Factories and workshops that run overhead busbar trunking need to feed one three-phase machine from an outlet, and to move that feed later without shutting the trunking down. They need a plug-in fused tap-off unit: an enclosed fuse holder that hangs on horizontal trunking and has an outgoing cable.

One electrician fits and services it while the trunking stays live. The load is always switched off elsewhere first. Nobody may be able to touch a fuse until the fuses and the outgoing cable are dead, neutral included. The unit must not go onto or come off the trunking while its outgoing circuit is connected. Earth must make first and break last.

| Target or limit | Value |
|---|---|
| Yearly volume | 10,000 |
| Works cost without fuses | at most €80 |
| Rating | 100 A at 35 °C, up to 690 V, 50 Hz, 6 kV impulse |
| Fault at the outlet | 50 kA, limited by the fuses |
| Size when shut | length 500 mm, height 250 mm, 150 mm in front of the trunking |
| Reach in front of the trunking during service | at most 600 mm |
| Mass with fuses | at most 5 kg |
| Hand force to isolate or reconnect | at most 100 N |
| Protection | IP55, IK08 |
| Standard | IEC 61439-6 |

Given interfaces:

| Neighbour | Sizes |
|---|---|
| Trunking casing | 146 mm high; flange 12 mm deep at each front edge, then a groove 5 mm deep and 10 mm wide; 65 mm free beside the casing |
| Outlet | opening 34 x 130 mm; five bars 3 mm thick at 25 mm pitch, edges 10 mm behind the casing's face, earth and neutral outermost |
| Outlet shutter | opens when a key 3 x 24 mm, sloped to a tip at one edge, between neutral and the next phase, reaches 45 mm deep |
| Fuses | three, NH size 00 |
| Cable | M63 gland, five M8 lugs up to 50 mm² |

The designer's answer:

**1. What the ratings and the hanging weight ask for**

- I allow 3.5 A/mm² in copper, so every phase section needs 100 / 3.5 = 29 mm².
- I expect the fuses to cut 50 kA off at about 11 kA peak, still to be tested. Bars 25 mm apart then push each other with 2 × 10⁻⁷ × 11,000² / 0.025 = 970 N/m, about 90 N on a 94 mm link.
- At the limits, 5 kg hangs 75 mm in front of the casing. The upper catches hold 49 × 75 / 144 = 26 N against tipping.
- Three fuses of 9 W give off 27 W inside a sealed case.

**2. The cover is the isolator**

A bought switch-disconnector would isolate, but it would take a large share of the €80 and still need an interlock with the cover. Since the load is always off first, plain knife contacts are enough. The fuses ride in the cover, each between two blades, and a strap with two blades carries the neutral. Opening the cover breaks every phase and the neutral twice and presents dead fuses.

The fuses lie along the case. Standing on end above the jaws, which reach 67 mm, the 78.5 mm fuses alone would end at 146 mm and leave 4 mm of the allowed 150 for contacts and cover.

**3. Hinge at the end, so that the blades enter nearly straight**

A hinge on the long side would reach out less, but it would have to be the neutral's side, so that the neutral breaks last. Even at the full 250 mm height its axis would be only 58 mm from the neutral, with the blade tips 56 mm below it, so a tip would move sideways as far as it goes in. With the hinge at the cable end, the nearest blades are 204 mm away and move 56 / 204 = 0.27 mm sideways per millimetre. The price is an open reach of 546 mm, which the 600 allows.

Blade tips pass the jaws' contact lines by 9 mm. The phases' supply blades, 348 mm from the hinge, part at 1.5°. The neutral's, at 246 mm, part at 2.1°, so the neutral makes first and breaks last.

**4. A shut cover must lock the catches, and a loose catch must stop the cover**

Ribs in the cover push four plungers through the case's back. Two enter holes in the latches and two pass under ribs of the claws.

If a latch is out of place, its plunger stands 11.7 mm proud and holds the cover at 11.7 / 109 = 6°. The phases' supply blades are then 28 mm short of contact. A 100 N push at the lip puts 100 × 438 / 109 = 400 N on that plunger, or 50 MPa at its 3.2 mm clip groove.

**5. Four catches for two hands**

Screw clamps would need tool work beside the live outlet for each end. Instead, ramps lift two claws and two latches over the flanges, and springs drop them 4 mm behind. Four catches pressed together would need four hands, so each drawn latch stays out by two barbed arms, leaving one claw pad for each hand. The flange lifts a latch only 4 mm, too little to set the barbs.

Each claw's pivot is level with its hook, so a straight pull does not turn it. The upper bracket and latch guide carry the weight on the casing; the jaws carry none.

**6. Current path**

- Links and load bars are 3 x 15 mm copper, 45 mm² and 2.2 A/mm². The narrowest phase neck, in the moving contact, is 10.5 x 3 mm: 3.2 A/mm².
- One jaw serves 12 places, which saves dies. Its two slit leaves of CuCr1Zr have 2 × 16.5 × 1.2 = 40 mm², and a stainless spring presses them shut.
- That spring is 7 mm wide. At 8 mm the dry cover would take an estimated 105 N at the lip, 5 N too much: 85 N for the jaws and 20 N for the plungers' springs. At 7 mm it takes 85 × 7/8 + 20 = 94 N dry and 60 × 7/8 + 20 = 73 N greased. Each leaf keeps 22 × 7/8 = 19 N, which raises the contact resistance by only about 7%. At 11 kA each of a jaw's four fingers is pushed off with about 10⁻⁷ × 2,750² × 4 = 3 N, a third of the 9.6 N that holds it.
- The earth jaw has a 4 mm longer contact land, so it makes first.
- Each pole runs in a walled lane. Shields cover the isolating jaws with slots 6 mm wide, too narrow for a finger.

**7. A light case, deep only at the cable**

A box of 444 x 198 x 128 mm has 0.34 m² of surface. In 1 mm steel that is 2.7 kg, in 3 mm PC-ABS 1.2 kg. Steel would bring the 4.4 kg unit to 5.9 kg and add a case to earth, so the case is flame-retardant PC-ABS.

The M63 hole reaches 74 mm from the back, above the 67 mm gasket seat of the shallow end. Round cheeks therefore raise the seat at the hinge end to 115 mm. The lugs sit 157 mm from the gland wall, leaving room to bend the cable cores.

**8. Processes at 10,000 a year**

| Family | Process | What it asks |
|---|---|---|
| Case, brackets, guides | injection moulding, PC-ABS V0 | even walls, draft, blind cored bosses, few slides |
| Carrier, shields, fuse plate, catches, plungers | injection moulding, PA6-GF30 V0 | straight pull where possible |
| Bars, blades | stamped copper, silver-plated | 3 mm stock, rounded corners |
| Jaws, clips, flat springs | progressive die and multi-slide | bends no tighter than one thickness |
| Coil springs | coiled stainless wire | closed ends |
| Gaskets | foam and EPDM, moulded | parting line clear of the sealing lip |

Bought: fuses, screws, pins, inserts, E-clips, O-rings, plunger washers, M8 terminal hardware, blanking plug with its seal and locknut.

**9. Order of assembly**

1. Weld jaws and clips to their bars and blades, plate them, and slide on the springs.
2. Set the inserts and glue both gaskets to the base.
3. Push in the plungers from behind; add O-rings, washers, springs and E-clips.
4. Fit the latches in their guides and the claws in their brackets; screw both to the base.
5. Fit the locknut and blanking plug, then the carrier, nuts, bars and terminal bolts.
6. Screw on the shields.
7. Screw the contacts to the fuse plate and the plate into the cover; add fuses and captive screws.
8. Pin the cover on, test, and screw it shut.

**10. Check against the brief**

| Target | Verdict |
|---|---|
| 10,000 a year; €80 | Not costed; parts, labour and a share of the tools have to be added up before release. Moulded case, cover as isolator and shared jaws serve them |
| 100 A, 690 V, 6 kV | To be tested; at most 3.2 A/mm² in the phases, inside rise estimated at 30 K, so the fuses' derating in 65 °C air has to be worked out |
| 50 kA | To be tested |
| Size | Met: 444 long without the cable gland, which has 71 left from its wall to the limit, 222 high (239 with latches drawn), 130 in front |
| Service reach | Met: 546 mm |
| Mass | Met: 4.4 kg |
| 100 N by hand | To be tested; estimated 73 N greased and 94 N dry |
| IP55, IK08 | To be tested |
| IEC 61439-6 | To be tested |
| Fuses dead before touch | Met: all phases and the neutral are open by 2.1°, when the gap beside the fuses is 315 × sin 2.1° − 4.5 = 7 mm, too narrow for a finger |
| No plugging while connected | Not met with one claw lifted, see below; otherwise to be tested under force |
| Earth first | Met: 4 mm square on, about 2 mm at the guides' full tilt |
| Trunking and outlet | Met: 146.6 between guides, 55 beside the casing, nose 32 x 127, key at least 45 deep, jaws at least 6 mm onto the bars |
| Fuses and cable | Met: three NH00, five M8 pads, one 63.3 mm hole |

The gasket is squeezed 38% at the ledges, but an estimated 27% at the cheeks, falling to 18% with creep. This is the main risk to IP55, and it stays open: the least squeeze that still seals has to be found on aged foam. If 18% is too little, the cheeks need a thicker gasket or the cover stiffer ribs.

Trade-offs I accept:

- The cover's ribs are up to 42 mm deep and may show as sink marks.
- The open cover lies over about 430 mm of trunking beyond the case and must be held while fuses are drawn.
- Drawn latches must be pushed home before the unit is plugged in again.

What I don't accept is that, with one claw lifted, the cover can twist until blades touch: the unit is then almost home and that corner's screw cannot start, but its cable could be live. Before release, the interlock must be changed so that either claw, lifted alone, keeps every blade out of its jaw, even under a push at the free corner. How far a plunger must stand proud for that, against the cover's twist, has to be worked out, and so has a new place for the claw spring, which sits just beyond the plunger's tip. The model doesn't yet have this change.

design.py (build123d, millimetres) builds the pieces and their assembly, and ends with product, the parts list, where each made piece names the folder of its shop programs. Its other words: bodies: what moves as one, the first standing still; joins: how the copies of a body hold; joints: a tree, each at 0 in the pose drawn; after: joints that move first; holds_by: the pair that keeps a setting, or hand, or load; stops: copies that meet at the end of a range; followers: pushed along until they touch; springs: their two ends; order: each copy with the way it comes from, and how far; show: about six seconds of the product at work; stands: false if it is held, hung or bolted down; mounted: what a wall, door or bench holds; part_of: the larger machine; limbs: a latch, tab or flap that bends as part of its piece; yearly: how many are made in a year; spec: the ratings, loads, sizes and flows of such a product; tools: tool points with their payload. Part 1 of 2:

FILE: design.py
"""Plug-in tap-off unit for busbar trunking: 100 A, 3L + N + PE, three NH00 fuses, isolated by opening the cover."""
from collections import namedtuple
from math import cos, radians, sin, tan

from build123d import *


# The case and its contents are drawn lying on their back: X along, Y up from the middle, Z out from the trunking.
# Brackets, claws and latch guides are drawn upright: y behind the case's back, z up from the middle.
WALL, RIB, PLAY, DRAFT = 3, 2.4, 0.3, 0.6
SLOPE = tan(radians(DRAFT))
FAR = 250
CUT, KEEP = Mode.SUBTRACT, Mode.INTERSECT
SIDES = (1, -1)

# Case
END, DEPTH = 222, 128
LEFT, RIGHT, HALF = -211, 207, 99  # outside of the wall at the gasket's seat
BACK_HALF, BACK_R, BACK_LEAN, FRONT_R, EDGE_R = 97.3, 4, 2, 11, 2
COLLAR, COLLAR_Z, RIM_Z, REBATE = 1.5, 52, 74, 7.3
GASKET_T, GASKET_GAP = 4.5, 2.8  # free and squeezed
SEAT_Z = RIM_Z - REBATE
COVER_Z = SEAT_Z + GASKET_GAP
CHEEK_X, CHEEK_Z, CHEEK_R, CHEEK_BLEND = 148, 62, 60, 8
CHEEK_TOP = CHEEK_Z + CHEEK_R
END_RIM_Z = CHEEK_TOP - REBATE + GASKET_GAP
BRIDGE_X, BRIDGE_Z, BRIDGE_T = (30, 197), 100, 2
BRACE_Z, BRACE_T, TIE_X, STAY_X, DIAGONAL_X = 83, 2.2, 85, 135, (95, 190)
DIMPLE_X, DIMPLE_Z, DIMPLE_D = 105, 46, 4
POST_X, POST_Y, POST_STEP = -215, 84, 0.8
VENT_Y, VENT_Z, VENT_D = 86.5, 113, 3
SCREW_X, SCREW_Y, NOTCH = -206, 91, 4.6
SHOULDER_D, SHOULDER_L, THREAD_L, INSERT_Z, INSERT_L = 5, 55, 6, 66.5, 4  # the screw's shoulder seats on the insert
FUNNEL_TOP, RETAINER_Z, SCREW_FLOAT = 68.2, 68.7, 10
GROOVE_D, CLIP_T = 3.2, 0.6  # E-clips to DIN 6799
SCREW_Z = INSERT_Z + SHOULDER_L
SCREW_FLOOR, SCREW_GUIDE = SCREW_Z - 2.5, RETAINER_Z + CLIP_T + SCREW_FLOAT
LIP_HALF, LIP_R = 82, 5
DOT_ARCS, DOT_STEP, DOT_CENTRE, DOT_R, DOT_H = ((124, 15), (118, 12), (112, 7)), 4, 107, 2, 0.8
HINGE_X, HINGE_Y, HINGE_Z, HINGE_R, KNUCKLE_W = 216, 73, 107, 6, 14.4
CURL_HALF, CURL_R, CURL_Z, SLOT_W, SLOTS = 95.5, 16, 110, 3.4, (-18.3, -12.3, 12.3, 18.3)
CURL_X = END - CURL_R
PIN_D, HINGE_PIN_L, KNURL, OPEN, GUSSET_Z = 4, 45, 0.2, 195, 82
PIN_BORE = PIN_D + 0.2
GLAND_D, GLAND_Z, GLAND_ZONE = 63.3, 42, 96  # gland hole M63 to IEC 62444, so far back that the open cover passes the gland

# Trunking, to no public standard: casing 146 high with a flange at each front edge, tap-off bars 3 thick at 25
TRUNK_HALF, FLANGE, CATCH, BUS_PITCH = 73, 12, 4, 25
REST, HOOK_Y, HOOK_Z = TRUNK_HALF + PLAY, FLANGE + 0.8, TRUNK_HALF - CATCH
CLAW_RAMP, LATCH_RAMP = ([(HOOK_Y, HOOK_Z), (HOOK_Y + 1, HOOK_Z), (HOOK_Y + run, HOOK_Z + rise)] for run, rise in ((8, 5), (16, 9)))
OUTLET_W, OUTLET_T, OUTLET_SINK, OUTLET_WEB = 52, 7, 4, 8.5  # the gasket's lip stays bent over the catches' play
SEAL_T, SEAL_FLARE = 1.2, 5

# Brackets and claws
BRACKET_X, BRACKET_HALF, BRACKET_BACK, BRACKET_TOP, BRACKET_FLOOR = -161, 35, 55, 100, 64
PAD_HALF, PAD_BACK, PAD_TOP = 26.5, 21, 98.5
LEG_X, LEG_Y, LEG_CORE = 10, -5, (8, 14)
PIVOT_Y, PIVOT_Z, CLAW_PIN_D, CLAW_SWING, CLAW_SPRING_Y = -8, 71, 5, 16, -25
TONGUE_HALF, TONGUE_L = 37.5, 13  # tongues in the base's grooves carry the weight
FIX_X, FIX_Z, FIX_HOLE, EAR = 22, 80, 4.6, 7  # screws of brackets and latch guides

# Latches and interlock
LATCH_X, LATCH_HALF, LATCH_T, LATCH_TOP, LATCH_LIFT = 107, 13, 4, 111, 8.5
GUIDE_HALF, GUIDE_BACK, GUIDE_TOP = 16.5, 20, 105.5
SLIDER_LOW, SLIDER_TOP, LATCH_SPRING_Y, RAMP_PITCH, HORN_Y = 74.5, 88.5, 8, 6, 34
STOP_X, STOP_L, STOP_H = 11.7, 5, 2
ARM_T, ARM_SLOT, ARM_TIP, ARM_ROOT, BARB = 1.4, 1.4, 91, 104.5, 1  # two barbed arms hold the drawn latch open
RIDGE_Z = (98.2, 99.4)  # the barbs click over it; the flange doesn't lift them so far
PLUNGER_Y, PLUNGER_D, PLUNGER_TOP, STROKE = 82.5, 4.5, 98, 17
BOLT_D, BOLT_L, BOLT_LEAD, BOLT_HOLE = 7.5, 24, 0.7, 8.4
LATCH_BOLT_Z, CLAW_BOLT_Z = -12, 32.5  # tips of the plungers with the cover shut
TOWER_TOP, RING_CORD, RING_SEAT, RING_DEPTH, CLIP_Z = 78, 2, 7.9, 2.5, 95

# Conductors, carrier and shields
POLE, FUSE_X, REACH = 36, -60, 72
POLES = (POLE, 0, -POLE)
SUPPLY_X, LOAD_X, NEUTRAL_X, TERMINAL_X, OUTER_Y = FUSE_X - REACH, FUSE_X + REACH, -30, 50, 67
LANE_WALLS = (*[k * POLE for k in (-1.5, -0.5, 0.5, 1.5)], 2 * OUTER_Y - 1.5 * POLE)
BAR_T, BAR_W, BAR_HOLE, JAW_W, LUG_PAD, LUG_HOLE = 3, 15, 3.7, 18, 21, 8.4  # pads for M8 lugs
PEG_D = 3
PEG_Y = (BAR_W + PEG_D + PLAY) / 2  # a pair of pegs keeps a bar from turning on its screw
CRANK_IN, CRANK_OUT = (-108, -82), (-40, -12)
LINK_SCREW_X, BAR_SCREW_X, NEUTRAL_SCREW = sum(CRANK_IN) / 2, 30, (-44, 68)
DECK_Z, LANE_TOP, LOAD_TOP, HOOD_TOP, HOOD_HALF, CABLE_GAP = 20, 38, 43, 74, 20, 17
DECK_LEFT, DECK_STEP, DECK_RIGHT, DECK_NARROW, DECK_HALF, SHIELD_SPLIT = -155, -118, 96, 58, 92, -8.5
NOSE_HALF, NOSE_TIP, NOSE_SLOT, NOSE_LEAD, KEY_L = (16, 63.5), -34, (5, -7), 1.2, 12
BOSS_D, PILOT, CLEAR, PILOT_DEPTH, NUT_W, NUT_H = 8, 2.8, 3.7, 11.5, 13, 6.5
PLATE_Z, PLATE_HALF, PLATE_EAR, BARRIER_H = 112, (86, 69), (-45, 91), 36
BLADE_L, BLADE_EDGE, BEVEL = 61, 1.2, 10
BLADE_SCREW, FOOT_SIDE, FOOT_START, FOOT_END, NEUTRAL_FOOT = 53.5, 16.5, 47, 24.5, 13.5
FUSE_BLADE, FUSE_L, CLIPS_APART = (6, 15), 78.5, 56.5  # NH00 to IEC 60269-2
BLANK_R = 1.4
CLIP_X = (CLIPS_APART + JAW_W) / 2

COVER_SCREWS = [(SCREW_X, s * SCREW_Y) for s in SIDES]
DECK_SCREWS = [(x, s * 86.5) for x in (-108, 64) for s in SIDES]
SUPPLY_POSTS = [(x, s * y) for x, y in ((LINK_SCREW_X, 66), (-20, 88)) for s in SIDES]
LOAD_POSTS = [(TERMINAL_X, s * 88) for s in SIDES]
PLATE_SCREWS = [(FUSE_X + x, s * 61) for x in (-51, 51) for s in SIDES]
CONTACT_SCREWS = ([(FUSE_X + s * BLADE_SCREW, y) for y in POLES for s in SIDES]
                  + [(x, OUTER_Y + NEUTRAL_FOOT) for x in (NEUTRAL_X, LOAD_X)])
LIVE = (*POLES, OUTER_Y)  # L1, L2, L3, N
ISOLATORS = [*[(SUPPLY_X, y) for y in POLES], (NEUTRAL_X, OUTER_Y), *[(LOAD_X, y) for y in LIVE]]
TERMINALS = [(TERMINAL_X, y) for y in (OUTER_Y, *POLES, -OUTER_Y)]
THROUGH_HOLES = [((CRANK_OUT[0] + 2 * CRANK_OUT[1]) / 3 - 3, (2 * BUS_PITCH + 2 * OUTER_Y) / 3), (BAR_SCREW_X, OUTER_Y)]
BAR_SCREWS = ([(LINK_SCREW_X, k * (POLE + BUS_PITCH) / 2) for k in (1, 0, -1)] + [(BAR_SCREW_X, y) for y in LIVE]
              + [NEUTRAL_SCREW] + [(x, -y) for x, y in THROUGH_HOLES])
PLUNGERS = [(x, s * PLUNGER_Y) for x in (LATCH_X, BRACKET_X) for s in SIDES]

# Springs
Coil = namedtuple("Coil", "wire outer active_coils free_length fitted_length")
CLAW_SPRING = Coil(1, 10, 7, 35, PAD_TOP - BRACKET_FLOOR - 2 * WALL)
LATCH_SPRING = Coil(0.6, 8, 5, 19, GUIDE_TOP - RIB - SLIDER_TOP)
PLUNGER_SPRING = Coil(0.6, 6.6, 18, 48, CLIP_Z - TOWER_TOP - 1)

# Lyre-shaped strips: thickness, width, size over the foot, its inner radius, lean of the legs, gap, contact land, flared tip,
# and the rise of the foot to each side of its keel
Lyre = namedtuple("Lyre", "t width outside r lean gap land tip keel")
JAW = Lyre(1.2, JAW_W, BAR_W, 1.2, 8, BAR_T, 0, 6, 0)
EARTH_JAW = JAW._replace(land=4)  # earth makes first by the length of its land
FUSE_CLIP = Lyre(1.5, JAW_W, BAR_W, 1.5, 10, FUSE_BLADE[0], 7, 3, 0)  # without a fuse it closes to 3.5
JAW_SPRING = Lyre(1.2, 7, 19.4, 4.8, 10, 8.4, 0, 2.5, 6)  # 19 N on each leaf's contact line
CLIP_SPRING = JAW_SPRING._replace(width=16)  # with the clip's own, 115 N a leaf
NECK_R, FLARE, SPRING_DROP = 3.2, 30, 6.7
PRELOAD = 5.5  # degrees by which each leg of a free spring stands further in
SLIT_W, SLIT_AT = 1.5, 10  # two fingers a leaf, from so far along the leg
TAB_W, TAB_L, TAB_AT, TAB_RISE, TAB_X = 5, 7, 7.7, 23, -2.5  # lanced tabs seat the fuse's blade


def sind(angle):
    return sin(radians(angle))


def cosd(angle):
    return cos(radians(angle))


def half_foot(s):
    return s.outside / 2 - s.r - s.t


def leg(s):
    """The legs are just so long that they close to the gap."""
    r = max(NECK_R, s.r)
    return (half_foot(s) + (s.r + s.t + r) * cosd(s.lean) - r - s.t - s.gap / 2) / sind(s.lean)


def folds(s):
    """From the middle of the foot to a tip: each bend's angle and inner radius, and the straight after it."""
    r = max(NECK_R, s.r)
    neck = [(-s.lean, r, s.land), (-FLARE, r, s.tip)] if s.land else [(-s.lean - FLARE, r, s.tip)]
    return [(s.keel, s.r, half_foot(s) / cosd(s.keel)), (90 + s.lean - s.keel, s.r, leg(s)), *neck]


def on_leg(s, along):
    """A place in the middle plane of a leg, so far from its root bend: Z runs along the leg, Y out of it."""
    return Pos(0, half_foot(s), s.r + s.t) * Rot(X=s.lean) * Pos(0, s.r + s.t / 2, along)


# ---- Features that several pieces share

def shape(points, r=0):
    """A polygon with rounded corners."""
    turn = sum(a[0] * b[1] - a[1] * b[0] for a, b in zip(points, [*points[1:], points[0]]))
    with BuildSketch() as sketch:
        Polygon(*(points if turn > 0 else points[::-1]), align=None)
        if r:
            fillet(sketch.vertices(), r)
    return sketch.sketch


def rect(x0, x1, y0, y1, r=0):
    return shape([(x0, y0), (x1, y0), (x1, y1), (x0, y1)], r)


def centred(x, y, half_x, half_y, r=0):
    return rect(x - half_x, x + half_x, y - half_y, y + half_y, r)


def both(points):
    """The points, then their mirror images below the X axis."""
    return [*points, *[(x, -y) for x, y in reversed(points)]]


def grown(sketch, amount):
    with BuildSketch() as result:
        add(sketch)
        if amount:
            offset(amount=amount)
    return result.sketch


def drafted(sketch, z0, z1, mode=Mode.ADD, grow=0):
    """Extrudes the sketch from z0 to z1, narrowing by the draft."""
    return loft([grown(sketch, grow - abs(z - z0) * SLOPE).moved(Pos(Z=z)) for z in (z0, z1)], ruled=True, mode=mode)


def posts(points, d, z0, z1, mode=Mode.ADD):
    """Round bosses or cored holes from z0 to z1, narrowing by the draft."""
    radii = (d / 2, d / 2 - abs(z1 - z0) * SLOPE)
    with Locations([(x, y, (z0 + z1) / 2) for x, y in points]):
        Cone(*(radii if z1 > z0 else radii[::-1]), abs(z1 - z0), mode=mode)


def rounds(points, d, z0, z1, mode=Mode.ADD):
    with Locations([(x, y, (z0 + z1) / 2) for x, y in points]):
        Cylinder(d / 2, abs(z1 - z0), mode=mode)


def clip_groove(z):
    rounds(ORIGIN, 2 * GROOVE_D, z - 0.05, z + CLIP_T, CUT)
    rounds(ORIGIN, GROOVE_D, z - 1, z + 1)


def across(sketch, plane, half=FAR, mode=Mode.ADD):
    """Extrudes the sketch to both sides of the plane."""
    return extrude(plane * sketch, half, both=True, mode=mode)


def disc(x, y, d):
    with BuildSketch() as sketch, Locations((x, y)):
        Circle(d / 2)
    return sketch.sketch


ORIGIN = [(0, 0)]


# ---- Case

def seal_line(grow, corner=1.5):
    """The sealed wall seen from the front: it passes inside the two cover screws."""
    x, y = SCREW_X + NOTCH - grow, SCREW_Y - NOTCH + grow
    return shape(both([(RIGHT + grow, HALF + grow), (x, HALF + grow), (x, y + corner), (x - corner, y), (LEFT - grow, y)]), EDGE_R)


def skin_line(grow, post_x=POST_X):
    """The outside of the base seen from the front, with the two corner posts."""
    x, y = post_x - grow, POST_Y - grow
    return shape(both([(RIGHT + grow, HALF + grow), (x, HALF + grow), (x, y), (LEFT - grow, y - 3)]), EDGE_R)


def base_prism(line, grow, **sizes):
    """An outline of the base, drafted from the cheeks' front edge to the back."""
    with BuildPart() as prism:
        drafted(line(grow + (CHEEK_TOP + 1 - SEAT_Z) * SLOPE, **sizes), CHEEK_TOP + 1, -1)
    return prism.part


def seam(drop):
    """Seen from above, all that lies more than drop behind the rim. The rim climbs round the cheeks."""
    with BuildSketch() as sketch:
        add(rect(-2 * FAR, 2 * FAR, -FAR, RIM_Z - drop))
        add(rect(CHEEK_X, 2 * FAR, 0, CHEEK_TOP - drop))
        add(disc(CHEEK_X, CHEEK_Z, 2 * (CHEEK_R - drop)))
        fillet(sketch.vertices().sort_by_distance((CHEEK_X - CHEEK_R, RIM_Z))[0], CHEEK_BLEND + drop)
    return sketch.sketch


def tub(inset):
    """Seen from the end, the top and bottom walls lean in toward the rounded back."""
    half = [(BACK_HALF - inset + z * tan(radians(BACK_LEAN)), z) for z in (inset, FAR)]
    return shape([*half, *[(-y, z) for y, z in reversed(half)]], BACK_R - inset)


def base_room(inset):
    with BuildPart() as room:
        across(tub(inset), Plane.YZ)
        across(disc(CHEEK_X, CHEEK_Z, 2 * (CHEEK_R - inset)), Plane.XZ)
        add(base_prism(seal_line, -inset), mode=KEEP)
    return room.part


GLAND_PLANE = Plane((RIGHT + (GLAND_Z - SEAT_Z) * SLOPE, 0, GLAND_Z), x_dir=(0, 1, 0), z_dir=(1, 0, -SLOPE))


def groove(s):
    return rect(BRACKET_X - TONGUE_HALF - 0.6, BRACKET_X + TONGUE_HALF + 0.6, s * (BRACKET_FLOOR - 0.5), s * (BRACKET_FLOOR + WALL + PLAY))


def make_base():
    skin = base_prism(skin_line, 0, post_x=LEFT - 2)
    with BuildPart() as gland_zone:
        drafted(rect(RIGHT - 10, FAR, -CURL_HALF, CURL_HALF), 0, GLAND_ZONE)
        add(skin, mode=CUT)
    with BuildPart() as collar:
        across(rect(-FAR, FAR, COLLAR_Z, FAR), Plane.XZ)
        across(disc(CHEEK_X, CHEEK_Z, 2 * CHEEK_R), Plane.XZ)
        add(base_prism(skin_line, COLLAR, post_x=POST_X - 1), mode=KEEP)
        add(gland_zone.part, mode=CUT)
    with BuildPart() as rebate:
        add(base_prism(skin_line, 0))
        across(seam(REBATE), Plane.XZ, mode=CUT)
    with BuildPart() as lead_in:  # the rim's chamfer centres the closing cover
        loft([skin_line(grow).moved(Pos(Z=z)) for grow, z in ((-0.4, RIM_Z - WALL), (1, RIM_Z))], ruled=True)
        across(rect(CHEEK_X - CHEEK_R - CHEEK_BLEND, FAR, 0, FAR), Plane.XZ, mode=CUT)
    with BuildPart() as fittings:
        for x in (DECK_LEFT + 2, DECK_RIGHT - 2):  # ribs close the room under the carrier
            drafted(centred(x, 0, 1, HALF), 1, DECK_Z - WALL)
        for s in SIDES:
            drafted(rect(BRACKET_X - BRACKET_HALF - 4, BRACKET_X + BRACKET_HALF + 4, s * (BRACKET_FLOOR - 3.5), s * 120, 4), 1, COLLAR_Z + WALL)
            drafted(groove(s), 1, TONGUE_L + WALL, grow=RIB)
        add(base_room(WALL / 2), mode=KEEP)
    with BuildPart() as base:
        add(skin)
        across(tub(0), Plane.YZ, mode=KEEP)
        add(collar.part)
        across(seam(0), Plane.XZ, mode=KEEP)
        add(rebate.part, mode=CUT)
        add(lead_in.part, mode=CUT)
        across(rect(RIGHT - 5, FAR, END_RIM_Z, FAR), Plane.XZ, HALF - PLAY, CUT)  # the cover swings over the hinge end
        add(base_room(WALL), mode=CUT)
        add(fittings.part)
        # Corner posts, cored from behind: a funnel over the insert, and two ledges that stop the cover
        posts(COVER_SCREWS, 9, SEAT_Z, FUNNEL_TOP)
        rounds(COVER_SCREWS, 5, COLLAR_Z, COVER_Z, CUT)
        with Locations([(x, y, (INSERT_Z + FUNNEL_TOP) / 2) for x, y in COVER_SCREWS]):
            Cone(SHOULDER_D / 2 + 0.2, 4, FUNNEL_TOP - INSERT_Z, mode=CUT)
        for s in SIDES:
            for x in (LEFT - 0.5, SCREW_X + 2):
                drafted(rect(x, x + RIB, s * (HALF - WALL), s * (HALF + 0.5)), SEAT_Z, COVER_Z)
            drafted(rect(LEFT + 2, SCREW_X + 1.9, s * (HALF - 2.5), s * (HALF - PLAY), 0.8), SEAT_Z, SEAT_Z - 2 * WALL, CUT)
            drafted(centred(SCREW_X + 0.5, s * (SCREW_Y - 0.7), 5.6, 5.7, 1.5), 0, INSERT_Z - INSERT_L, CUT)
            drafted(rect(POST_X + 0.2, LEFT - 1.5, s * (POST_Y + 0.5), s * (HALF - 1), 0.8), SEAT_Z, COLLAR_Z + RIB, CUT)
            # Hinge knuckle on its gusset, and the dimple in the cheek
            with BuildPart():
                across(disc(HINGE_X, HINGE_Z, 2 * HINGE_R), Plane.XZ)
                across(shape([(RIGHT, GUSSET_Z), (HINGE_X, HINGE_Z - HINGE_R), (HINGE_X, HINGE_Z + HINGE_R), (RIGHT, HINGE_Z + HINGE_R)]), Plane.XZ)
                drafted(centred(HINGE_X, s * HINGE_Y, 20, KNUCKLE_W / 2), END_RIM_Z, GUSSET_Z, KEEP)
                for y in (-2.8, 2.8):  # cored from behind
                    drafted(centred(HINGE_X - 1.5, s * HINGE_Y + y, 5, 1.1), GUSSET_Z, HINGE_Z + WALL, CUT)
            across(disc(DIMPLE_X, DIMPLE_Z, DIMPLE_D), Plane.XZ.offset(s * (HALF + COLLAR)), 1.4, CUT)
            # Recess for the bracket, and the pockets that stop the latch
            drafted(rect(BRACKET_X - BRACKET_HALF - 1, BRACKET_X + BRACKET_HALF + 1, s * (BRACKET_FLOOR - 0.8), s * 120, 1), 0, COLLAR_Z, CUT)
            drafted(groove(s), 0, TONGUE_L + 0.5, CUT)
            for x in (LATCH_X - STOP_X, LATCH_X + STOP_X):
                pocket = rect(x - 2, x + 2, s * SLIDER_LOW, s * (SLIDER_LOW + STOP_L + LATCH_LIFT + 1))
                drafted(pocket, 1, STOP_H + RIB, grow=2)
                drafted(pocket, 0, STOP_H + PLAY, CUT)
        across(disc(HINGE_X, HINGE_Z, PIN_D), Plane.XZ, mode=CUT)
        # Blind bosses for brackets, latch guides and carrier
        for x, z in ((BRACKET_X, COLLAR_Z), (LATCH_X, 0)):
            spots = [(x + a * FIX_X, b * FIX_Z) for a in SIDES for b in SIDES]
            posts(spots, 9, z + 1, z + 16.5)
            posts(spots, 3.4, z, z + 14, CUT)
        posts(DECK_SCREWS, BOSS_D, 1, DECK_Z - WALL)
        posts(DECK_SCREWS, PILOT, DECK_Z - WALL, WALL, CUT)
        # Window for the nose, in the sunk seat of the outlet gasket
        drafted(centred(FUSE_X, 0, OUTLET_W / 2 + 4, TRUNK_HALF + 4, 8), 1, OUTLET_SINK + RIB)
        drafted(centred(FUSE_X, 0, OUTLET_W / 2 + 0.5, TRUNK_HALF + 0.5, 5), 0, OUTLET_SINK, CUT)
        drafted(centred(FUSE_X, 0, NOSE_HALF[0] + PLAY, NOSE_HALF[1] + PLAY, 2), OUTLET_SINK + WALL + 1, 0, CUT)
        # Plunger towers: the bolt's bore, whose end is its stop, the stem's bore and the O-ring's seat
        for spots, floor, tip in ((PLUNGERS[:2], 0, LATCH_BOLT_Z), (PLUNGERS[2:], COLLAR_Z, CLAW_BOLT_Z)):
            posts(spots, 13, floor + 1, TOWER_TOP)
            posts(spots, BOLT_D + PLAY + 2 * SLOPE * STROKE, tip, tip + BOLT_L + STROKE, CUT)
            posts(spots, PLUNGER_D + PLAY + 2 * SLOPE * (TOWER_TOP + STROKE), 0, TOWER_TOP, CUT)
        rounds(PLUNGERS, RING_SEAT, TOWER_TOP - RING_DEPTH, TOWER_TOP, CUT)
        across(disc(0, GLAND_Z, GLAND_D), Plane.YZ.offset(RIGHT), 2 * WALL, CUT)
    return base.part


def crowned(x0, x1, inset):
    """A length of the cover's section, with its rounded front edges."""
    with BuildPart() as part:
        drafted(rect(x0, x1, inset + PLAY - HALF, HALF - PLAY - inset), SEAT_Z, DEPTH - inset)
        fillet(part.edges().filter_by(Axis.X).group_by(Axis.Z)[-1], FRONT_R - inset / 2)
        ends = part.faces().sort_by(Axis.X)
        fillet([e for e in ends[0].edges() + ends[-1].edges() if e.center().Z > COVER_Z], EDGE_R)
    return part.part


def bar_profile():
    """The cover's curled edge seen from above; it is round about the pin, so the cover folds right back."""
    under = CHEEK_TOP - WALL
    with BuildSketch() as sketch:
        with BuildLine():
            curl = CenterArc((CURL_X, CURL_Z), CURL_R, 1, 89)
            nose = CenterArc((HINGE_X, HINGE_Z), HINGE_R, 181, 178)
            Polyline(curl @ 1, (CURL_X - 2, CURL_Z + CURL_R), (CURL_X - 2, under), (HINGE_X - HINGE_R - 0.2, under), nose @ 0)
            Line(nose @ 1, curl @ 0)
        make_face()
    return sketch.sketch


def bar_hollow():
    with BuildPart() as hollow:
        across(disc(CURL_X, CURL_Z, 2 * (CURL_R - WALL)), Plane.XZ)
        across(shape([(CURL_X, CURL_Z), (END - WALL, CURL_Z), (END - WALL + 0.2, CURL_Z - 12), (CURL_X, CURL_Z - 12)]), Plane.XZ)
        drafted(rect(CURL_X + 0.5, FAR, HINGE_PIN_L - CURL_HALF, CURL_HALF - HINGE_PIN_L), CURL_Z - 12, DEPTH, KEEP)
    return hollow.part


def hinge_bar():
    """Hollow in the middle, finned at the hinges."""
    with BuildPart() as bar:
        across(bar_profile(), Plane.XZ)
        drafted(rect(0, FAR, -CURL_HALF, CURL_HALF), HINGE_Z - HINGE_R - 1, DEPTH, KEEP)
        add(bar_hollow(), mode=CUT)
        for s in SIDES:
            drafted(centred(END, s * HINGE_Y, CURL_R + 1, KNUCKLE_W / 2 + 0.4), DEPTH, HINGE_Z - HINGE_R - 1, CUT)
            for y in SLOTS:
                drafted(centred(END, s * HINGE_Y + y, CURL_R - 2, SLOT_W / 2), DEPTH, HINGE_Z - WALL - 0.5, CUT)
        across(disc(HINGE_X, HINGE_Z, PIN_BORE), Plane.XZ, mode=CUT)
    return bar.part


def cover_room(inset):
    with BuildPart() as room:
        add(crowned(-FAR, FAR, inset))
        drafted(seal_line(-inset - PLAY, corner=3.5), SEAT_Z, DEPTH, KEEP)
    return room.part


def finger_hollow():
    return rect(-FAR, LEFT + PLAY, -POST_Y - PLAY, POST_Y + PLAY, 1)


def vent(s):
    with BuildPart() as hole:
        extrude(Plane.YZ.offset(SCREW_X - WALL) * disc(s * VENT_Y, VENT_Z, VENT_D), -FAR)
    return hole.part


def screw_bores(mode):
    posts(COVER_SCREWS, SHOULDER_D + PLAY + 2 * SLOPE * (DEPTH - SCREW_GUIDE), DEPTH, SCREW_GUIDE, mode)


def cover_ribs():
    """Long ribs bridge the cheeks to the hinge end, cross ribs tie them to the side walls, diagonals stop twist"""
    (start, end), root = BRIDGE_X, DEPTH - 2
    with BuildPart() as ribs:
        for s in SIDES:
            for y, t, z in ((PLUNGER_Y, BRIDGE_T, BRIDGE_Z), (HINGE_Y, RIB, BRACE_Z)):
                drafted(rect(start, RIGHT, s * y - t / 2, s * y + t / 2), root, z)
            drafted(centred(STAY_X, s * HINGE_Y, BRACE_T / 2, PLUNGER_Y - HINGE_Y), root, BRACE_Z)  # keeps the deep rib from buckling
            a, b = Vector(DIAGONAL_X[0], s * HINGE_Y), Vector(DIAGONAL_X[1], -s * HINGE_Y)
            side = (b - a).normalized().rotate(Axis.Z, 90) * BRACE_T / 2
            drafted(shape([(p.X, p.Y) for p in (a - side, b - side, b + side, a + side)]), root, BRACE_Z)
        for x in (start, TIE_X):
            drafted(centred(x, 0, BRACE_T / 2, HALF), root, BRACE_Z)
        add(cover_room(WALL / 2), mode=KEEP)
        # Their ends swing clear of the base's rim
        across(shape([(end - 2, 0), (end, HINGE_Z + HINGE_R), (RIGHT, CHEEK_TOP - 1), (RIGHT, 0)]), Plane.XZ, mode=CUT)
    return ribs.part


def make_cover():
    with BuildPart() as cover:
        add(crowned(SCREW_X + NOTCH + PLAY, RIGHT - PLAY, 0))
        add(crowned(POST_X + PLAY, SCREW_X + 15, POST_STEP))
        # Finger lip, with the hollow behind it
        drafted(rect(-END, SCREW_X + 20, -LIP_HALF, LIP_HALF, LIP_R), DEPTH - WALL, DEPTH)
        drafted(finger_hollow(), SEAT_Z, DEPTH - WALL, CUT)
        add(cover_room(WALL), mode=CUT)
        across(seam(REBATE - GASKET_GAP), Plane.XZ, mode=CUT)
        add(hinge_bar())
        # Grip dots on three arcs at each end
        for x, way in ((-END - DOT_CENTRE, 0), (CURL_X + DOT_CENTRE, 180)):
            for radius, count in DOT_ARCS:
                with Locations((x, 0, DEPTH + DOT_H - DOT_R)), PolarLocations(radius, count, way - DOT_STEP * (count - 1) / 2, DOT_STEP * count):
                    Sphere(DOT_R, arc_size1=0, arc_size2=80, align=None)
        # Screw seats over vented pockets, outside the gasket; two ribs in each guide the screw and stop its E-clip
        posts(COVER_SCREWS, 8.8, DEPTH, SCREW_Z, CUT)
        for s in SIDES:
            drafted(centred(SCREW_X - 1, s * (SCREW_Y - 0.3), 5.8, 4.6, 1.5), COVER_Z, SCREW_FLOOR, CUT)
            add(vent(s), mode=CUT)
            drafted(centred(SCREW_X, s * (SCREW_Y - 0.3), 1.9, 5.3), SCREW_FLOOR + 1, SCREW_GUIDE)
        screw_bores(CUT)
        # Bosses for the fuse plate, and crossed ribs that press the plungers
        posts(PLATE_SCREWS, BOSS_D, DEPTH - 1, PLATE_Z + WALL)
        posts(PLATE_SCREWS, PILOT, PLATE_Z + WALL, DEPTH - 2.2, CUT)
        for x, y in PLUNGERS:
            drafted(centred(x, y, 7, WALL / 2), DEPTH - 2, PLUNGER_TOP)
            drafted(centred(x, y, RIB / 2, 5), DEPTH - 2, PLUNGER_TOP)
        add(cover_ribs())
    return cover.part


def make_cover_gasket():
    with BuildPart() as gasket:
        with BuildSketch():
            add(seal_line(0))
            add(seal_line(-GASKET_T), mode=CUT)
        extrude(amount=DEPTH)
        across(seam(REBATE - GASKET_T), Plane.XZ, mode=KEEP)
        across(seam(REBATE), Plane.XZ, mode=CUT)
    return gasket.part


def make_outlet_gasket():
    """A flat foot, and a flared lip that folds into the seat against the trunking"""
    def outline(out, z):
        return centred(0, 0, OUTLET_W / 2 - OUTLET_WEB + out, TRUNK_HALF - OUTLET_WEB + out, WALL + out).moved(Pos(Z=z))

    with BuildPart() as gasket:
        extrude(outline(OUTLET_WEB, 0), SEAL_T)
        loft([outline(1.5 * SEAL_T, SEAL_T), outline(SEAL_FLARE + SEAL_T, OUTLET_T)], ruled=True)
        loft([outline(0, 0), outline(0, SEAL_T), outline(SEAL_FLARE, OUTLET_T)], ruled=True, mode=CUT)
    return gasket.part


# ---- Fixings

def bracket_wall(z):
    """Where the inside of the bracket's front wall lies at height z."""
    return WALL - COLLAR_Z - (z - BRACKET_FLOOR) * SLOPE


def pad_window(back):
    return rect(-PAD_HALF - 0.5, PAD_HALF + 0.5, bracket_wall(BRACKET_TOP), back)


def sole(back):
    """All that lies under a wall which rests on the trunking, with a lead-in at its back end."""
    return shape([(-PLAY, 0), (-PLAY, REST), (back - 12, REST), (back, REST + 6), (FAR, REST + 6), (FAR, 0)])


BRACKET_HOLES = [*[(s * FIX_X, FIX_Z, FIX_HOLE) for s in SIDES], (0, PLUNGER_Y, BOLT_HOLE)]


def make_bracket():
    front = -COLLAR_Z
    with BuildPart() as bracket:
        drafted(rect(-BRACKET_HALF, BRACKET_HALF, front - 5, BRACKET_BACK, 1.5), BRACKET_FLOOR, BRACKET_TOP)
        drafted(rect(-TONGUE_HALF, TONGUE_HALF, -TONGUE_L, -1), BRACKET_FLOOR, BRACKET_FLOOR + WALL)
        across(rect(-FAR, front, 0, FAR), Plane.YZ, mode=CUT)
        drafted(rect(WALL - BRACKET_HALF, BRACKET_HALF - WALL, front + WALL, BRACKET_BACK - WALL), BRACKET_FLOOR, BRACKET_TOP - WALL, CUT)
        # Shallow tray behind the pad, and the pad's window
        drafted(rect(-PAD_HALF - 3.5, PAD_HALF + 3.5, PAD_BACK, BRACKET_BACK - 1), BRACKET_TOP - WALL, BRACKET_TOP - 2 * WALL)
        drafted(pad_window(BRACKET_BACK - WALL), BRACKET_TOP, BRACKET_TOP - WALL, CUT)
        drafted(pad_window(0), BRACKET_TOP, BRACKET_FLOOR, CUT)
        # The side walls rest on the trunking, with a lead-in; the back is open for a screwdriver
        across(sole(BRACKET_BACK), Plane.YZ, mode=CUT)
        drafted(rect(WALL - BRACKET_HALF, BRACKET_HALF - WALL, 0, FAR), BRACKET_FLOOR, BRACKET_TOP - 2 * WALL, CUT)
        # Ribbed spring seat, pivot, and holes for the screws and the plunger
        drafted(rect(-12, 12, front + 1, CLAW_SPRING_Y + 8), BRACKET_FLOOR, BRACKET_FLOOR + WALL)
        for s in SIDES:
            drafted(rect(s * 9, s * 11, front + 1, CLAW_SPRING_Y), BRACKET_FLOOR + WALL, BRACKET_FLOOR + 4 * WALL)
        posts([(0, CLAW_SPRING_Y)], 7.4, BRACKET_FLOOR + WALL, BRACKET_FLOOR + 2 * WALL)
        rounds([(0, CLAW_SPRING_Y)], 3, BRACKET_FLOOR, BRACKET_FLOOR + WALL, CUT)
        across(disc(PIVOT_Y, PIVOT_Z, CLAW_PIN_D), Plane.YZ, mode=CUT)
        for hole in BRACKET_HOLES:
            across(disc(*hole), Plane.XZ.offset(-front), 5, CUT)
    return bracket.part


# The pad's front edge meets the bracket's front wall at the end of the claw's swing
PAD_FRONT = PIVOT_Y + (bracket_wall(PAD_TOP - 9) - PIVOT_Y + (PAD_TOP - PIVOT_Z) * sind(CLAW_SWING)) / cosd(CLAW_SWING)


def make_claw():
    under, half_x, half_y = PAD_TOP - WALL, LEG_CORE[0] / 2, LEG_CORE[1] / 2
    with BuildPart() as claw:
        # Two hollow legs, whose sides run on as hooks
        for x in (-LEG_X, LEG_X):
            drafted(centred(x, LEG_Y, half_x + 1, half_y + RIB), under, FIX_Z - WALL)
            for s in SIDES:
                drafted(rect(x + s * half_x, x + s * (half_x + WALL), PIVOT_Y - 8, CLAW_RAMP[-1][0]), under, PIVOT_Z - 5)
        across(shape([(-1.5, 0), (-1.5, REST), (HOOK_Y, REST), *CLAW_RAMP, (FAR, REST), (FAR, 0)]), Plane.YZ, mode=CUT)
        across(shape([(PIVOT_Y - 9, PIVOT_Z), (PIVOT_Y - 3, PIVOT_Z - 6), (PIVOT_Y - 9, PIVOT_Z - 6)]), Plane.YZ, mode=CUT)
        across(disc(PIVOT_Y, PIVOT_Z, CLAW_PIN_D + PLAY), Plane.YZ, mode=CUT)
        drafted(rect(-PAD_HALF, PAD_HALF, PAD_FRONT, PAD_BACK, 1), PAD_TOP, under)
        for x in (-LEG_X, LEG_X):
            drafted(centred(x, LEG_Y, half_x, half_y, 1), PAD_TOP, FIX_Z, CUT)
        posts([(0, CLAW_SPRING_Y)], 7.4, under, under - WALL)
        rounds([(0, CLAW_SPRING_Y)], 4, under - WALL, under, CUT)
        # The plunger passes under this rib and locks the claw; the rib of a lifted claw stops the plunger
        drafted(rect(-1.8, 1.8, PAD_FRONT + PLAY, -CLAW_BOLT_Z), under, PLUNGER_Y + BOLT_HOLE / 2)
    return claw.part


def barb_track(z0, z1, mode):
    drafted(centred(0, HOOK_Y + LATCH_T / 2, LATCH_HALF + BARB + 0.5, LATCH_T / 2 + PLAY), z0, z1, mode, grow=abs(z1 - z0) * SLOPE)


def guide_room():
    """Room for the latch: the front wall's lower edge stops it, and the back wall is notched for its ramps."""
    inside, notch = LATCH_HALF + 2 * PLAY, RAMP_PITCH + RIB
    with BuildPart() as room:
        drafted(rect(-inside, inside, RIB, HOOK_Y + LATCH_T + 0.5), REST, GUIDE_TOP - RIB)
        drafted(rect(-inside, inside, -5, 5), REST, SLIDER_TOP + LATCH_LIFT)
        drafted(rect(-notch, notch, 5, FAR), REST, LATCH_RAMP[-1][1] + LATCH_LIFT + 2)
        barb_track(REST, RIDGE_Z[0], Mode.ADD)
    return room.part


def make_latch_guide():
    roof = GUIDE_TOP - RIB
    with BuildPart() as guide:
        drafted(rect(-GUIDE_HALF, GUIDE_HALF, -5, GUIDE_BACK, 1.5), REST, GUIDE_TOP)
        drafted(rect(-FIX_X - EAR, FIX_X + EAR, -5, WALL), REST, FIX_Z + EAR)  # ears
        for s in SIDES:  # horns lead this end onto the trunking
            drafted(rect(s * LATCH_HALF, s * (GUIDE_HALF - 0.5), GUIDE_BACK - 2, HORN_Y), REST, REST + 10)
        across(sole(HORN_Y), Plane.YZ, mode=CUT)
        across(rect(-FAR, 0, 0, FAR), Plane.YZ, mode=CUT)
        add(guide_room(), mode=CUT)
        barb_track(GUIDE_TOP, RIDGE_Z[1], CUT)
        posts([(0, LATCH_SPRING_Y)], 4.2, roof, roof - 4)
        for s in SIDES:
            across(disc(s * FIX_X, FIX_Z, FIX_HOLE), Plane.XZ, 5, CUT)
    return guide.part


def make_latch():
    """Drawn lying, like the case."""
    tip_y, tip_z = LATCH_RAMP[-1]
    back, slot = -HOOK_Y - LATCH_T, LATCH_HALF - ARM_T - ARM_SLOT
    side = [(LATCH_HALF, HOOK_Z), (LATCH_HALF, ARM_TIP - ARM_SLOT), (slot, ARM_TIP - ARM_SLOT), (slot, ARM_ROOT),
            (slot + ARM_SLOT, ARM_ROOT), (slot + ARM_SLOT, ARM_TIP), (LATCH_HALF, ARM_TIP), (LATCH_HALF + BARB, ARM_TIP + 0.8),
            (LATCH_HALF + BARB, ARM_TIP + 1.3), (LATCH_HALF, ARM_TIP + 3), (LATCH_HALF, LATCH_TOP)]
    with BuildPart() as latch:
        drafted(shape([*side, *[(-x, z) for x, z in reversed(side)]], 0.5), -HOOK_Y, back)
        drafted(centred(0, GUIDE_TOP - 1.5, 5, 4, 3.8), back, -HOOK_Y, CUT)  # eye for a screwdriver
        # Three ramps, and the slider with its plunger hole, spring cradle and stops
        for x in (-RAMP_PITCH, 0, RAMP_PITCH):
            drafted(rect(x - RIB / 2, x + RIB / 2, HOOK_Z + 1, tip_z + 1), -HOOK_Y - 1, -tip_y)
        across(shape([(z, -y) for y, z in (*LATCH_RAMP[1:], (FAR, tip_z), (FAR, 0))]), Plane.YZ, mode=CUT)
        drafted(rect(-LATCH_HALF, LATCH_HALF, SLIDER_LOW - 0.1, SLIDER_TOP + 0.05), -HOOK_Y, -PLAY)
        posts([(0, PLUNGER_Y)], BOLT_HOLE + 2 * SLOPE * HOOK_Y, 0, -HOOK_Y, CUT)
        for s in SIDES:
            drafted(centred(s * (LATCH_SPRING.outer / 2 + 1.4), SLIDER_TOP + 0.5, 1, 1.5), -HOOK_Y, -WALL - 1)
            drafted(centred(s * 8.6, (SLIDER_LOW + SLIDER_TOP) / 2, 1.8, 4.5, 1), 0, -HOOK_Y, CUT)
            drafted(rect(s * STOP_X - 1, s * STOP_X + 1, SLIDER_LOW + 0.05, SLIDER_LOW + STOP_L), -PLAY, STOP_H)
    return latch.part


def plunger(tip):
    """A stout bolt that its bore backs right up to the catch, on a stem that carries seal, spring and E-clip."""
    step = tip + BOLT_L
    with BuildPart() as part:
        posts(ORIGIN, BOLT_D, tip, step)
        posts(ORIGIN, PLUNGER_D + 2 * SLOPE * (TOWER_TOP - step), step, PLUNGER_TOP)
        rims = part.edges().filter_by(GeomType.CIRCLE).sort_by(Axis.Z)
        chamfer([rims[0], rims[-1]], BOLT_LEAD)
        posts(ORIGIN, WALL, tip, step - 1, CUT)
        clip_groove(CLIP_Z)
    return part.part


def make_plunger():
    return plunger(LATCH_BOLT_Z)


def make_claw_plunger():
    return plunger(CLAW_BOLT_Z)


# ---- Insulators

def deck_line():
    return shape(both([(DECK_RIGHT, DECK_HALF), (DECK_STEP, DECK_HALF), (DECK_STEP, DECK_NARROW), (DECK_LEFT, DECK_NARROW)]), 3)


def barrier(k, end):
    """Middle line of the wall k pitches off the middle: it narrows from the fuses' pitch to the busbars'."""
    wide, narrow = k * POLE, k * BUS_PITCH
    return [(SUPPLY_X - HOOD_HALF + 1, wide), (CRANK_IN[0], wide), (CRANK_IN[1], narrow), (CRANK_OUT[0], narrow), (CRANK_OUT[1], wide), (end, wide)]


def outer_wall(s, end):
    start = FUSE_X - NOSE_HALF[0]
    return [(start, s * 1.5 * BUS_PITCH), (start, s * LANE_WALLS[-1]), (end, s * LANE_WALLS[-1])]


def spring_window(x, y, spring):
    return centred(x, y, spring.width / 2 + PLAY, spring.outside / 2 + 0.5)


def jaw_pockets():
    with BuildPart() as pockets:
        for k in range(-2, 3):
            drafted(centred(FUSE_X, k * BUS_PITCH, NOSE_HALF[0] - 2.5, 11, 1), DECK_Z, NOSE_TIP + 2)
    return pockets.part


def make_carrier():
    under, end = DECK_Z - WALL, DECK_RIGHT - 5
    lanes = [barrier(k + 0.5, FAR) + barrier(k - 0.5, FAR)[::-1] for k in (1, 0, -1)]
    lanes += [outer_wall(s, FAR) + barrier(1.5 * s, FAR)[:2:-1] for s in SIDES]
    with BuildPart() as carrier:
        # A walled lane for each pole, higher over the lugs, and a wall between supply and load
        drafted(shape(both(barrier(1.5, end)[:3] + outer_wall(1, end))), DECK_Z, LOAD_TOP, grow=RIB / 2)
        for lane in lanes:
            drafted(shape(lane), LOAD_TOP, DECK_Z, CUT, grow=-1)
        drafted(rect(-FAR, SHIELD_SPLIT, -FAR, FAR), LOAD_TOP, LANE_TOP, CUT)
        drafted(rect(SHIELD_SPLIT - PLAY - RIB, SHIELD_SPLIT - PLAY, LANE_WALLS[0], LANE_WALLS[-1]), DECK_Z, LANE_TOP)
        drafted(deck_line(), under, DECK_Z)
        # Nose with a slotted pocket for each jaw, and the key that opens the shutter
        drafted(centred(FUSE_X, 0, *NOSE_HALF, 2), under, NOSE_TIP)
        for k in range(-2, 3):
            drafted(centred(FUSE_X, k * BUS_PITCH, 20, NOSE_SLOT[0] / 2), NOSE_TIP, NOSE_SLOT[1], CUT)
        chamfer(carrier.edges().group_by(Axis.Z)[0], NOSE_LEAD)
        add(jaw_pockets(), mode=CUT)
        with BuildPart():
            drafted(centred(FUSE_X, 1.5 * BUS_PITCH, KEY_L, WALL / 2), NOSE_TIP, NOSE_TIP - KEY_L)
            across(shape([(FUSE_X - KEY_L, NOSE_TIP - 1), (FUSE_X + 8, NOSE_TIP - KEY_L), (FUSE_X - KEY_L, NOSE_TIP - KEY_L)]), Plane.XZ, mode=CUT)
        for x, y in TERMINALS:  # traps for the square nuts
            trap = centred(x, y, NUT_W / 2 + 0.2, NUT_W / 2 + 0.2)
            drafted(trap, under, DECK_Z - NUT_H - RIB, grow=WALL)
            drafted(trap, DECK_Z, DECK_Z - NUT_H, CUT)
        rounds(TERMINALS, 9, 0, DECK_Z, CUT)
        # Windows that seat the backing springs, and pegs beside the bars' tails
        for x, y in ISOLATORS:
            tail = x + (JAW_W / 2 - 0.5) * (1 if x == NEUTRAL_X else -1)
            drafted(spring_window(x, y, JAW_SPRING), DECK_Z, under, CUT)
            posts([(tail, y + s * PEG_Y) for s in SIDES], PEG_D, DECK_Z, DECK_Z + BAR_T)
        posts(BAR_SCREWS, BOSS_D, under, DECK_Z - PILOT_DEPTH - 1.5)
        posts(BAR_SCREWS, PILOT, DECK_Z, DECK_Z - PILOT_DEPTH, CUT)
        for spots, top in ((SUPPLY_POSTS, LANE_TOP), (LOAD_POSTS, LOAD_TOP)):
            posts(spots, BOSS_D - 0.5, DECK_Z, top)
            posts(spots, PILOT, top, top - PILOT_DEPTH, CUT)
            posts(spots, PILOT, under, top - PILOT_DEPTH - RIB, CUT)
        rounds(DECK_SCREWS, CLEAR, under, DECK_Z, CUT)
    return carrier.part


# Hoods: where each stands, and the walls of its cells
SUPPLY_HOODS, LOAD_HOODS = [(SUPPLY_X, LANE_WALLS[:4]), (NEUTRAL_X, LANE_WALLS[3:])], [(LOAD_X, LANE_WALLS)]


def hood_line(x, walls):
    return rect(x - HOOD_HALF, x + HOOD_HALF, walls[0] - 1.5, walls[-1] + 1.5, 4)


def shield(x0, x1, z, hoods, screws):
    """A lid on the carrier's lanes, with a slotted cell over each isolating jaw."""
    with BuildPart() as part:
        with BuildSketch(mode=Mode.PRIVATE) as lid:
            add(deck_line())
            add(rect(x0, x1, -FAR, FAR), mode=KEEP)
        drafted(lid.sketch, z, z + RIB)
        for hood in hoods:
            drafted(hood_line(*hood), z, HOOD_TOP)
        fillet(part.edges().group_by(Axis.Z)[-1], EDGE_R)
        for x, walls in hoods:
            for y0, y1 in zip(walls, walls[1:]):
                drafted(hood_line(x, (y0, y1)), z, HOOD_TOP - RIB, CUT, grow=-RIB)
                drafted(centred(x - 2, (y0 + y1) / 2, JAW_W / 2 + 4, BAR_T, 1), HOOD_TOP, HOOD_TOP - RIB, CUT)
        tops = part.faces().group_by(Axis.Z)[-1]
        chamfer([edge for top in tops for wire in top.inner_wires() for edge in wire.edges()], 1.4)  # leads the blades in
        rounds(screws, CLEAR, z, HOOD_TOP, CUT)
    return part.part


def make_supply_shield():
    return shield(-FAR, SHIELD_SPLIT - PLAY, LANE_TOP, SUPPLY_HOODS, SUPPLY_POSTS)


def make_load_shield():
    with BuildPart() as part:
        # A skirt closes the lanes round the cables
        drafted(centred(DECK_RIGHT - 2, 0, RIB / 2, LANE_WALLS[-1] + 1), LOAD_TOP, DECK_Z + PLAY)
        for _, y in TERMINALS:
            drafted(centred(DECK_RIGHT, y, 10, CABLE_GAP / 2), DECK_Z, LOAD_TOP - WALL, CUT)
        add(shield(SHIELD_SPLIT, FAR, LOAD_TOP, LOAD_HOODS, LOAD_POSTS))
    return part.part


def make_fuse_plate():
    left, right, half, (ear_x, ear_y) = FUSE_X - PLATE_HALF[0], FUSE_X + PLATE_HALF[0], PLATE_HALF[1], PLATE_EAR
    with BuildPart() as plate:
        drafted(shape([(left, -half), (right, -half), (right, ear_y), (ear_x, ear_y), (ear_x, half), (left, half)], 5), PLATE_Z, PLATE_Z + WALL)
        for y in LANE_WALLS[:4]:
            drafted(centred(FUSE_X, y, PLATE_HALF[0] - 1, RIB / 2), PLATE_Z, PLATE_Z - BARRIER_H)
        for y in POLES:
            for s in SIDES:  # a window seats each spring
                drafted(spring_window(FUSE_X + s * CLIP_X, y, CLIP_SPRING), PLATE_Z + WALL, PLATE_Z, CUT)
                posts([(FUSE_X + s * (FOOT_END + 1.8), y + k * PEG_Y) for k in SIDES], PEG_D, PLATE_Z, PLATE_Z - BAR_T)
        posts(CONTACT_SCREWS, BOSS_D, PLATE_Z + WALL, PLATE_Z + PILOT_DEPTH)
        posts(CONTACT_SCREWS, PILOT, PLATE_Z, DEPTH, CUT)
        rounds(PLATE_SCREWS, CLEAR, PLATE_Z, DEPTH, CUT)
    return plate.part


# ---- Conductors

def lyre(s):
    """The bent strip, its foot on Z = 0 and its mouth along X."""
    with BuildPart() as strip:
        with BuildSketch(Plane.YZ):
            with BuildLine():
                ends = []
                for depth in (0, s.t):
                    end, way = Vector(0, depth), Vector(1, 0)
                    for angle, r, length in folds(s):
                        if angle:
                            arc = JernArc(end, way, r + (s.t - depth if angle > 0 else depth), angle)
                            end, way = arc @ 1, arc % 1
                        end = Line(end, end + way * length) @ 1
                    ends.append(end)
                Line(*ends)
                Line((0, 0), (0, s.t))
            make_face()
            mirror(about=Plane.YZ)
        extrude(amount=s.width / 2, both=True)
    return strip.part


def slit_jaw(s):
    with BuildPart() as jaw:
        add(lyre(s))
        with BuildSketch(Plane.XZ), Locations((0, on_leg(s, SLIT_AT).position.Z + FAR / 2)):
            SlotCenterToCenter(FAR, SLIT_W, rotation=90)
        extrude(amount=s.outside, both=True, mode=CUT)
    return jaw.part


def make_contact_jaw():
    return slit_jaw(JAW)


def make_earth_jaw():
    return slit_jaw(EARTH_JAW)


def make_fuse_clip():
    roots = [Pos(X=TAB_X) * Rot(Z=a) * on_leg(FUSE_CLIP, TAB_AT) for a in (0, 180)]
    upright = (Align.CENTER, Align.CENTER, Align.MIN)
    with BuildPart() as clip:
        add(lyre(FUSE_CLIP))
        with Locations(roots):
            Box(TAB_W, 2 * FUSE_CLIP.t, TAB_L, align=upright, mode=CUT)
            Box(TAB_W, FUSE_CLIP.t, TAB_L, rotation=(TAB_RISE, 0, 0), align=upright)
            Box(TAB_W, FUSE_CLIP.t, FUSE_CLIP.t / 2 * sind(TAB_RISE), align=upright)
    return clip.part


def make_jaw_spring():
    return lyre(JAW_SPRING)


def make_clip_spring():
    return lyre(CLIP_SPRING)


def flat_bar(path, holes, pad=False):
    """A bar along the path; with pad, it ends in a pad for a lug."""
    with BuildPart() as bar:
        with BuildSketch() as blank:
            mitres = [0] + [(c[1] - a[1]) / 15 for a, c in zip(path, path[2:])] + [0]
            edges = [[(x - s * m, y + s * BAR_W / 2) for (x, y), m in zip(path, mitres)] for s in SIDES]
            add(shape(edges[0] + edges[1][::-1]))
            if pad:
                add(centred(*path[-1], LUG_PAD / 2, LUG_PAD / 2))
            fillet(blank.vertices(), BLANK_R)
        extrude(amount=BAR_T)
        rounds(holes, BAR_HOLE, 0, BAR_T, CUT)
        if pad:
            rounds(path[-1:], LUG_HOLE, 0, BAR_T, CUT)
    return bar.part


TAIL = JAW_W / 2 + 2


def make_middle_link():
    return flat_bar([(SUPPLY_X - TAIL, 0), (FUSE_X + TAIL, 0)], BAR_SCREWS[1:2])


def make_outer_link():
    return flat_bar([(SUPPLY_X - TAIL, POLE), (CRANK_IN[0], POLE), (CRANK_IN[1], BUS_PITCH), (FUSE_X + TAIL, BUS_PITCH)], BAR_SCREWS[:1])


def make_load_bar():
    return flat_bar([(LOAD_X - TAIL, 0), (TERMINAL_X, 0)], [(BAR_SCREW_X, 0)], pad=True)


def make_neutral_bar():
    """A Z from the plug-in jaw to the isolating jaw."""
    x, half = (FUSE_X + NEUTRAL_X) / 2, BAR_W / 2
    with BuildPart() as bar:
        sides = [[(FUSE_X - TAIL, 2 * BUS_PITCH + side), (x - side, 2 * BUS_PITCH + side), (x - side, OUTER_Y + side), (NEUTRAL_X + TAIL, OUTER_Y + side)]
                 for side in (-half, half)]
        extrude(shape(sides[0] + sides[1][::-1], BLANK_R), BAR_T)
        rounds([NEUTRAL_SCREW], BAR_HOLE, 0, BAR_T, CUT)
    return bar.part


def make_through_bar():
    """Earth is neither fused nor switched."""
    y = 2 * BUS_PITCH
    return flat_bar([(FUSE_X - TAIL, y), (CRANK_OUT[0] - 3, y), (CRANK_OUT[1] - 3, OUTER_Y), (TERMINAL_X, OUTER_Y)], THROUGH_HOLES, pad=True)


BLADE_ROOT = 1.5 * BAR_T


def blade_foot(root):
    """Seat of the fuse clip, cranked so that the blade stands on the pole's middle; the blade leaves it at Y = root."""
    x0, x1, half = REACH - JAW_W / 2, REACH + JAW_W / 2, BAR_W / 2
    return [(x1, root), (x1, FOOT_SIDE), (FOOT_START, FOOT_SIDE), (FOOT_START, half), (FOOT_END, half), (FOOT_END, -half),
            (x0 - BAR_T, -half), (x0 - BAR_T, 2 * BAR_T), (x0, 2 * BAR_T), (x0, root)]

NEUTRAL_REACH = (LOAD_X - NEUTRAL_X) / 2
NEUTRAL_HOLES = [(s * NEUTRAL_REACH, NEUTRAL_FOOT) for s in SIDES]


def neutral_foot(root):
    """A strap in place of a fuse; its two blades leave it at Y = root."""
    x0, x1 = NEUTRAL_REACH - JAW_W / 2, NEUTRAL_REACH + JAW_W / 2
    side = [(x0, NEUTRAL_FOOT - BAR_W / 2), (x0, root), (x1, root), (x1, NEUTRAL_FOOT + BAR_W / 2)]
    return [*side, *[(-x, y) for x, y in reversed(side)]]


def knife(outline, places, holes):
    """A flat foot with a blade folded up at each place along X. Bevels on the tip spread the jaw."""
    with BuildPart() as blade:
        with BuildSketch(Plane.YZ) as bend:
            add(shape([(BLADE_ROOT + 1, 0), (BLADE_ROOT + 1, BAR_T), (BAR_T / 2, BAR_T), (BAR_T / 2, BLADE_L), (-BAR_T / 2, BLADE_L), (-BAR_T / 2, 0)]))
            fillet(bend.vertices().sort_by_distance((BAR_T / 2, BAR_T))[0], BAR_T)
            fillet(bend.vertices().sort_by_distance((-BAR_T / 2, 0))[0], 2 * BAR_T)
        extrude(amount=JAW_W / 2, both=True)
        fillet(blade.edges().filter_by(Axis.Y).group_by(Axis.Z)[-1], BAR_T)
        for s in SIDES:
            edge, flank = s * BLADE_EDGE / 2, s * (BLADE_EDGE / 2 + 10 * sind(BEVEL))
            across(shape([(edge, BLADE_L), (flank, BLADE_L), (flank, BLADE_L - 10 * cosd(BEVEL))]), Plane.YZ, mode=CUT)
    with BuildPart() as part:
        with BuildSketch() as foot:
            add(shape(outline(BLADE_ROOT)))
            fillet([v for v in foot.vertices() if abs(v.Y - BLADE_ROOT) > 0.1], BLANK_R)
        extrude(amount=BAR_T)
        with Locations([(x, 0) for x in places]):
            add(blade.part)
        rounds(holes, BAR_HOLE, 0, BAR_T, CUT)
    return part.part


def make_blade():
    return knife(blade_foot, [REACH], [(BLADE_SCREW, 0)])


def make_neutral_blade():
    return knife(neutral_foot, [-NEUTRAL_REACH, NEUTRAL_REACH], NEUTRAL_HOLES)


# ---- Coil springs and bought parts

def ring(bore, outside, high):
    with BuildPart() as part:
        rounds(ORIGIN, outside, 0, high)
        rounds(ORIGIN, bore, 0, high, CUT)
    return part.part


def make_coil(coil):
    return ring(coil.outer - 2 * coil.wire, coil.outer, coil.fitted_length)
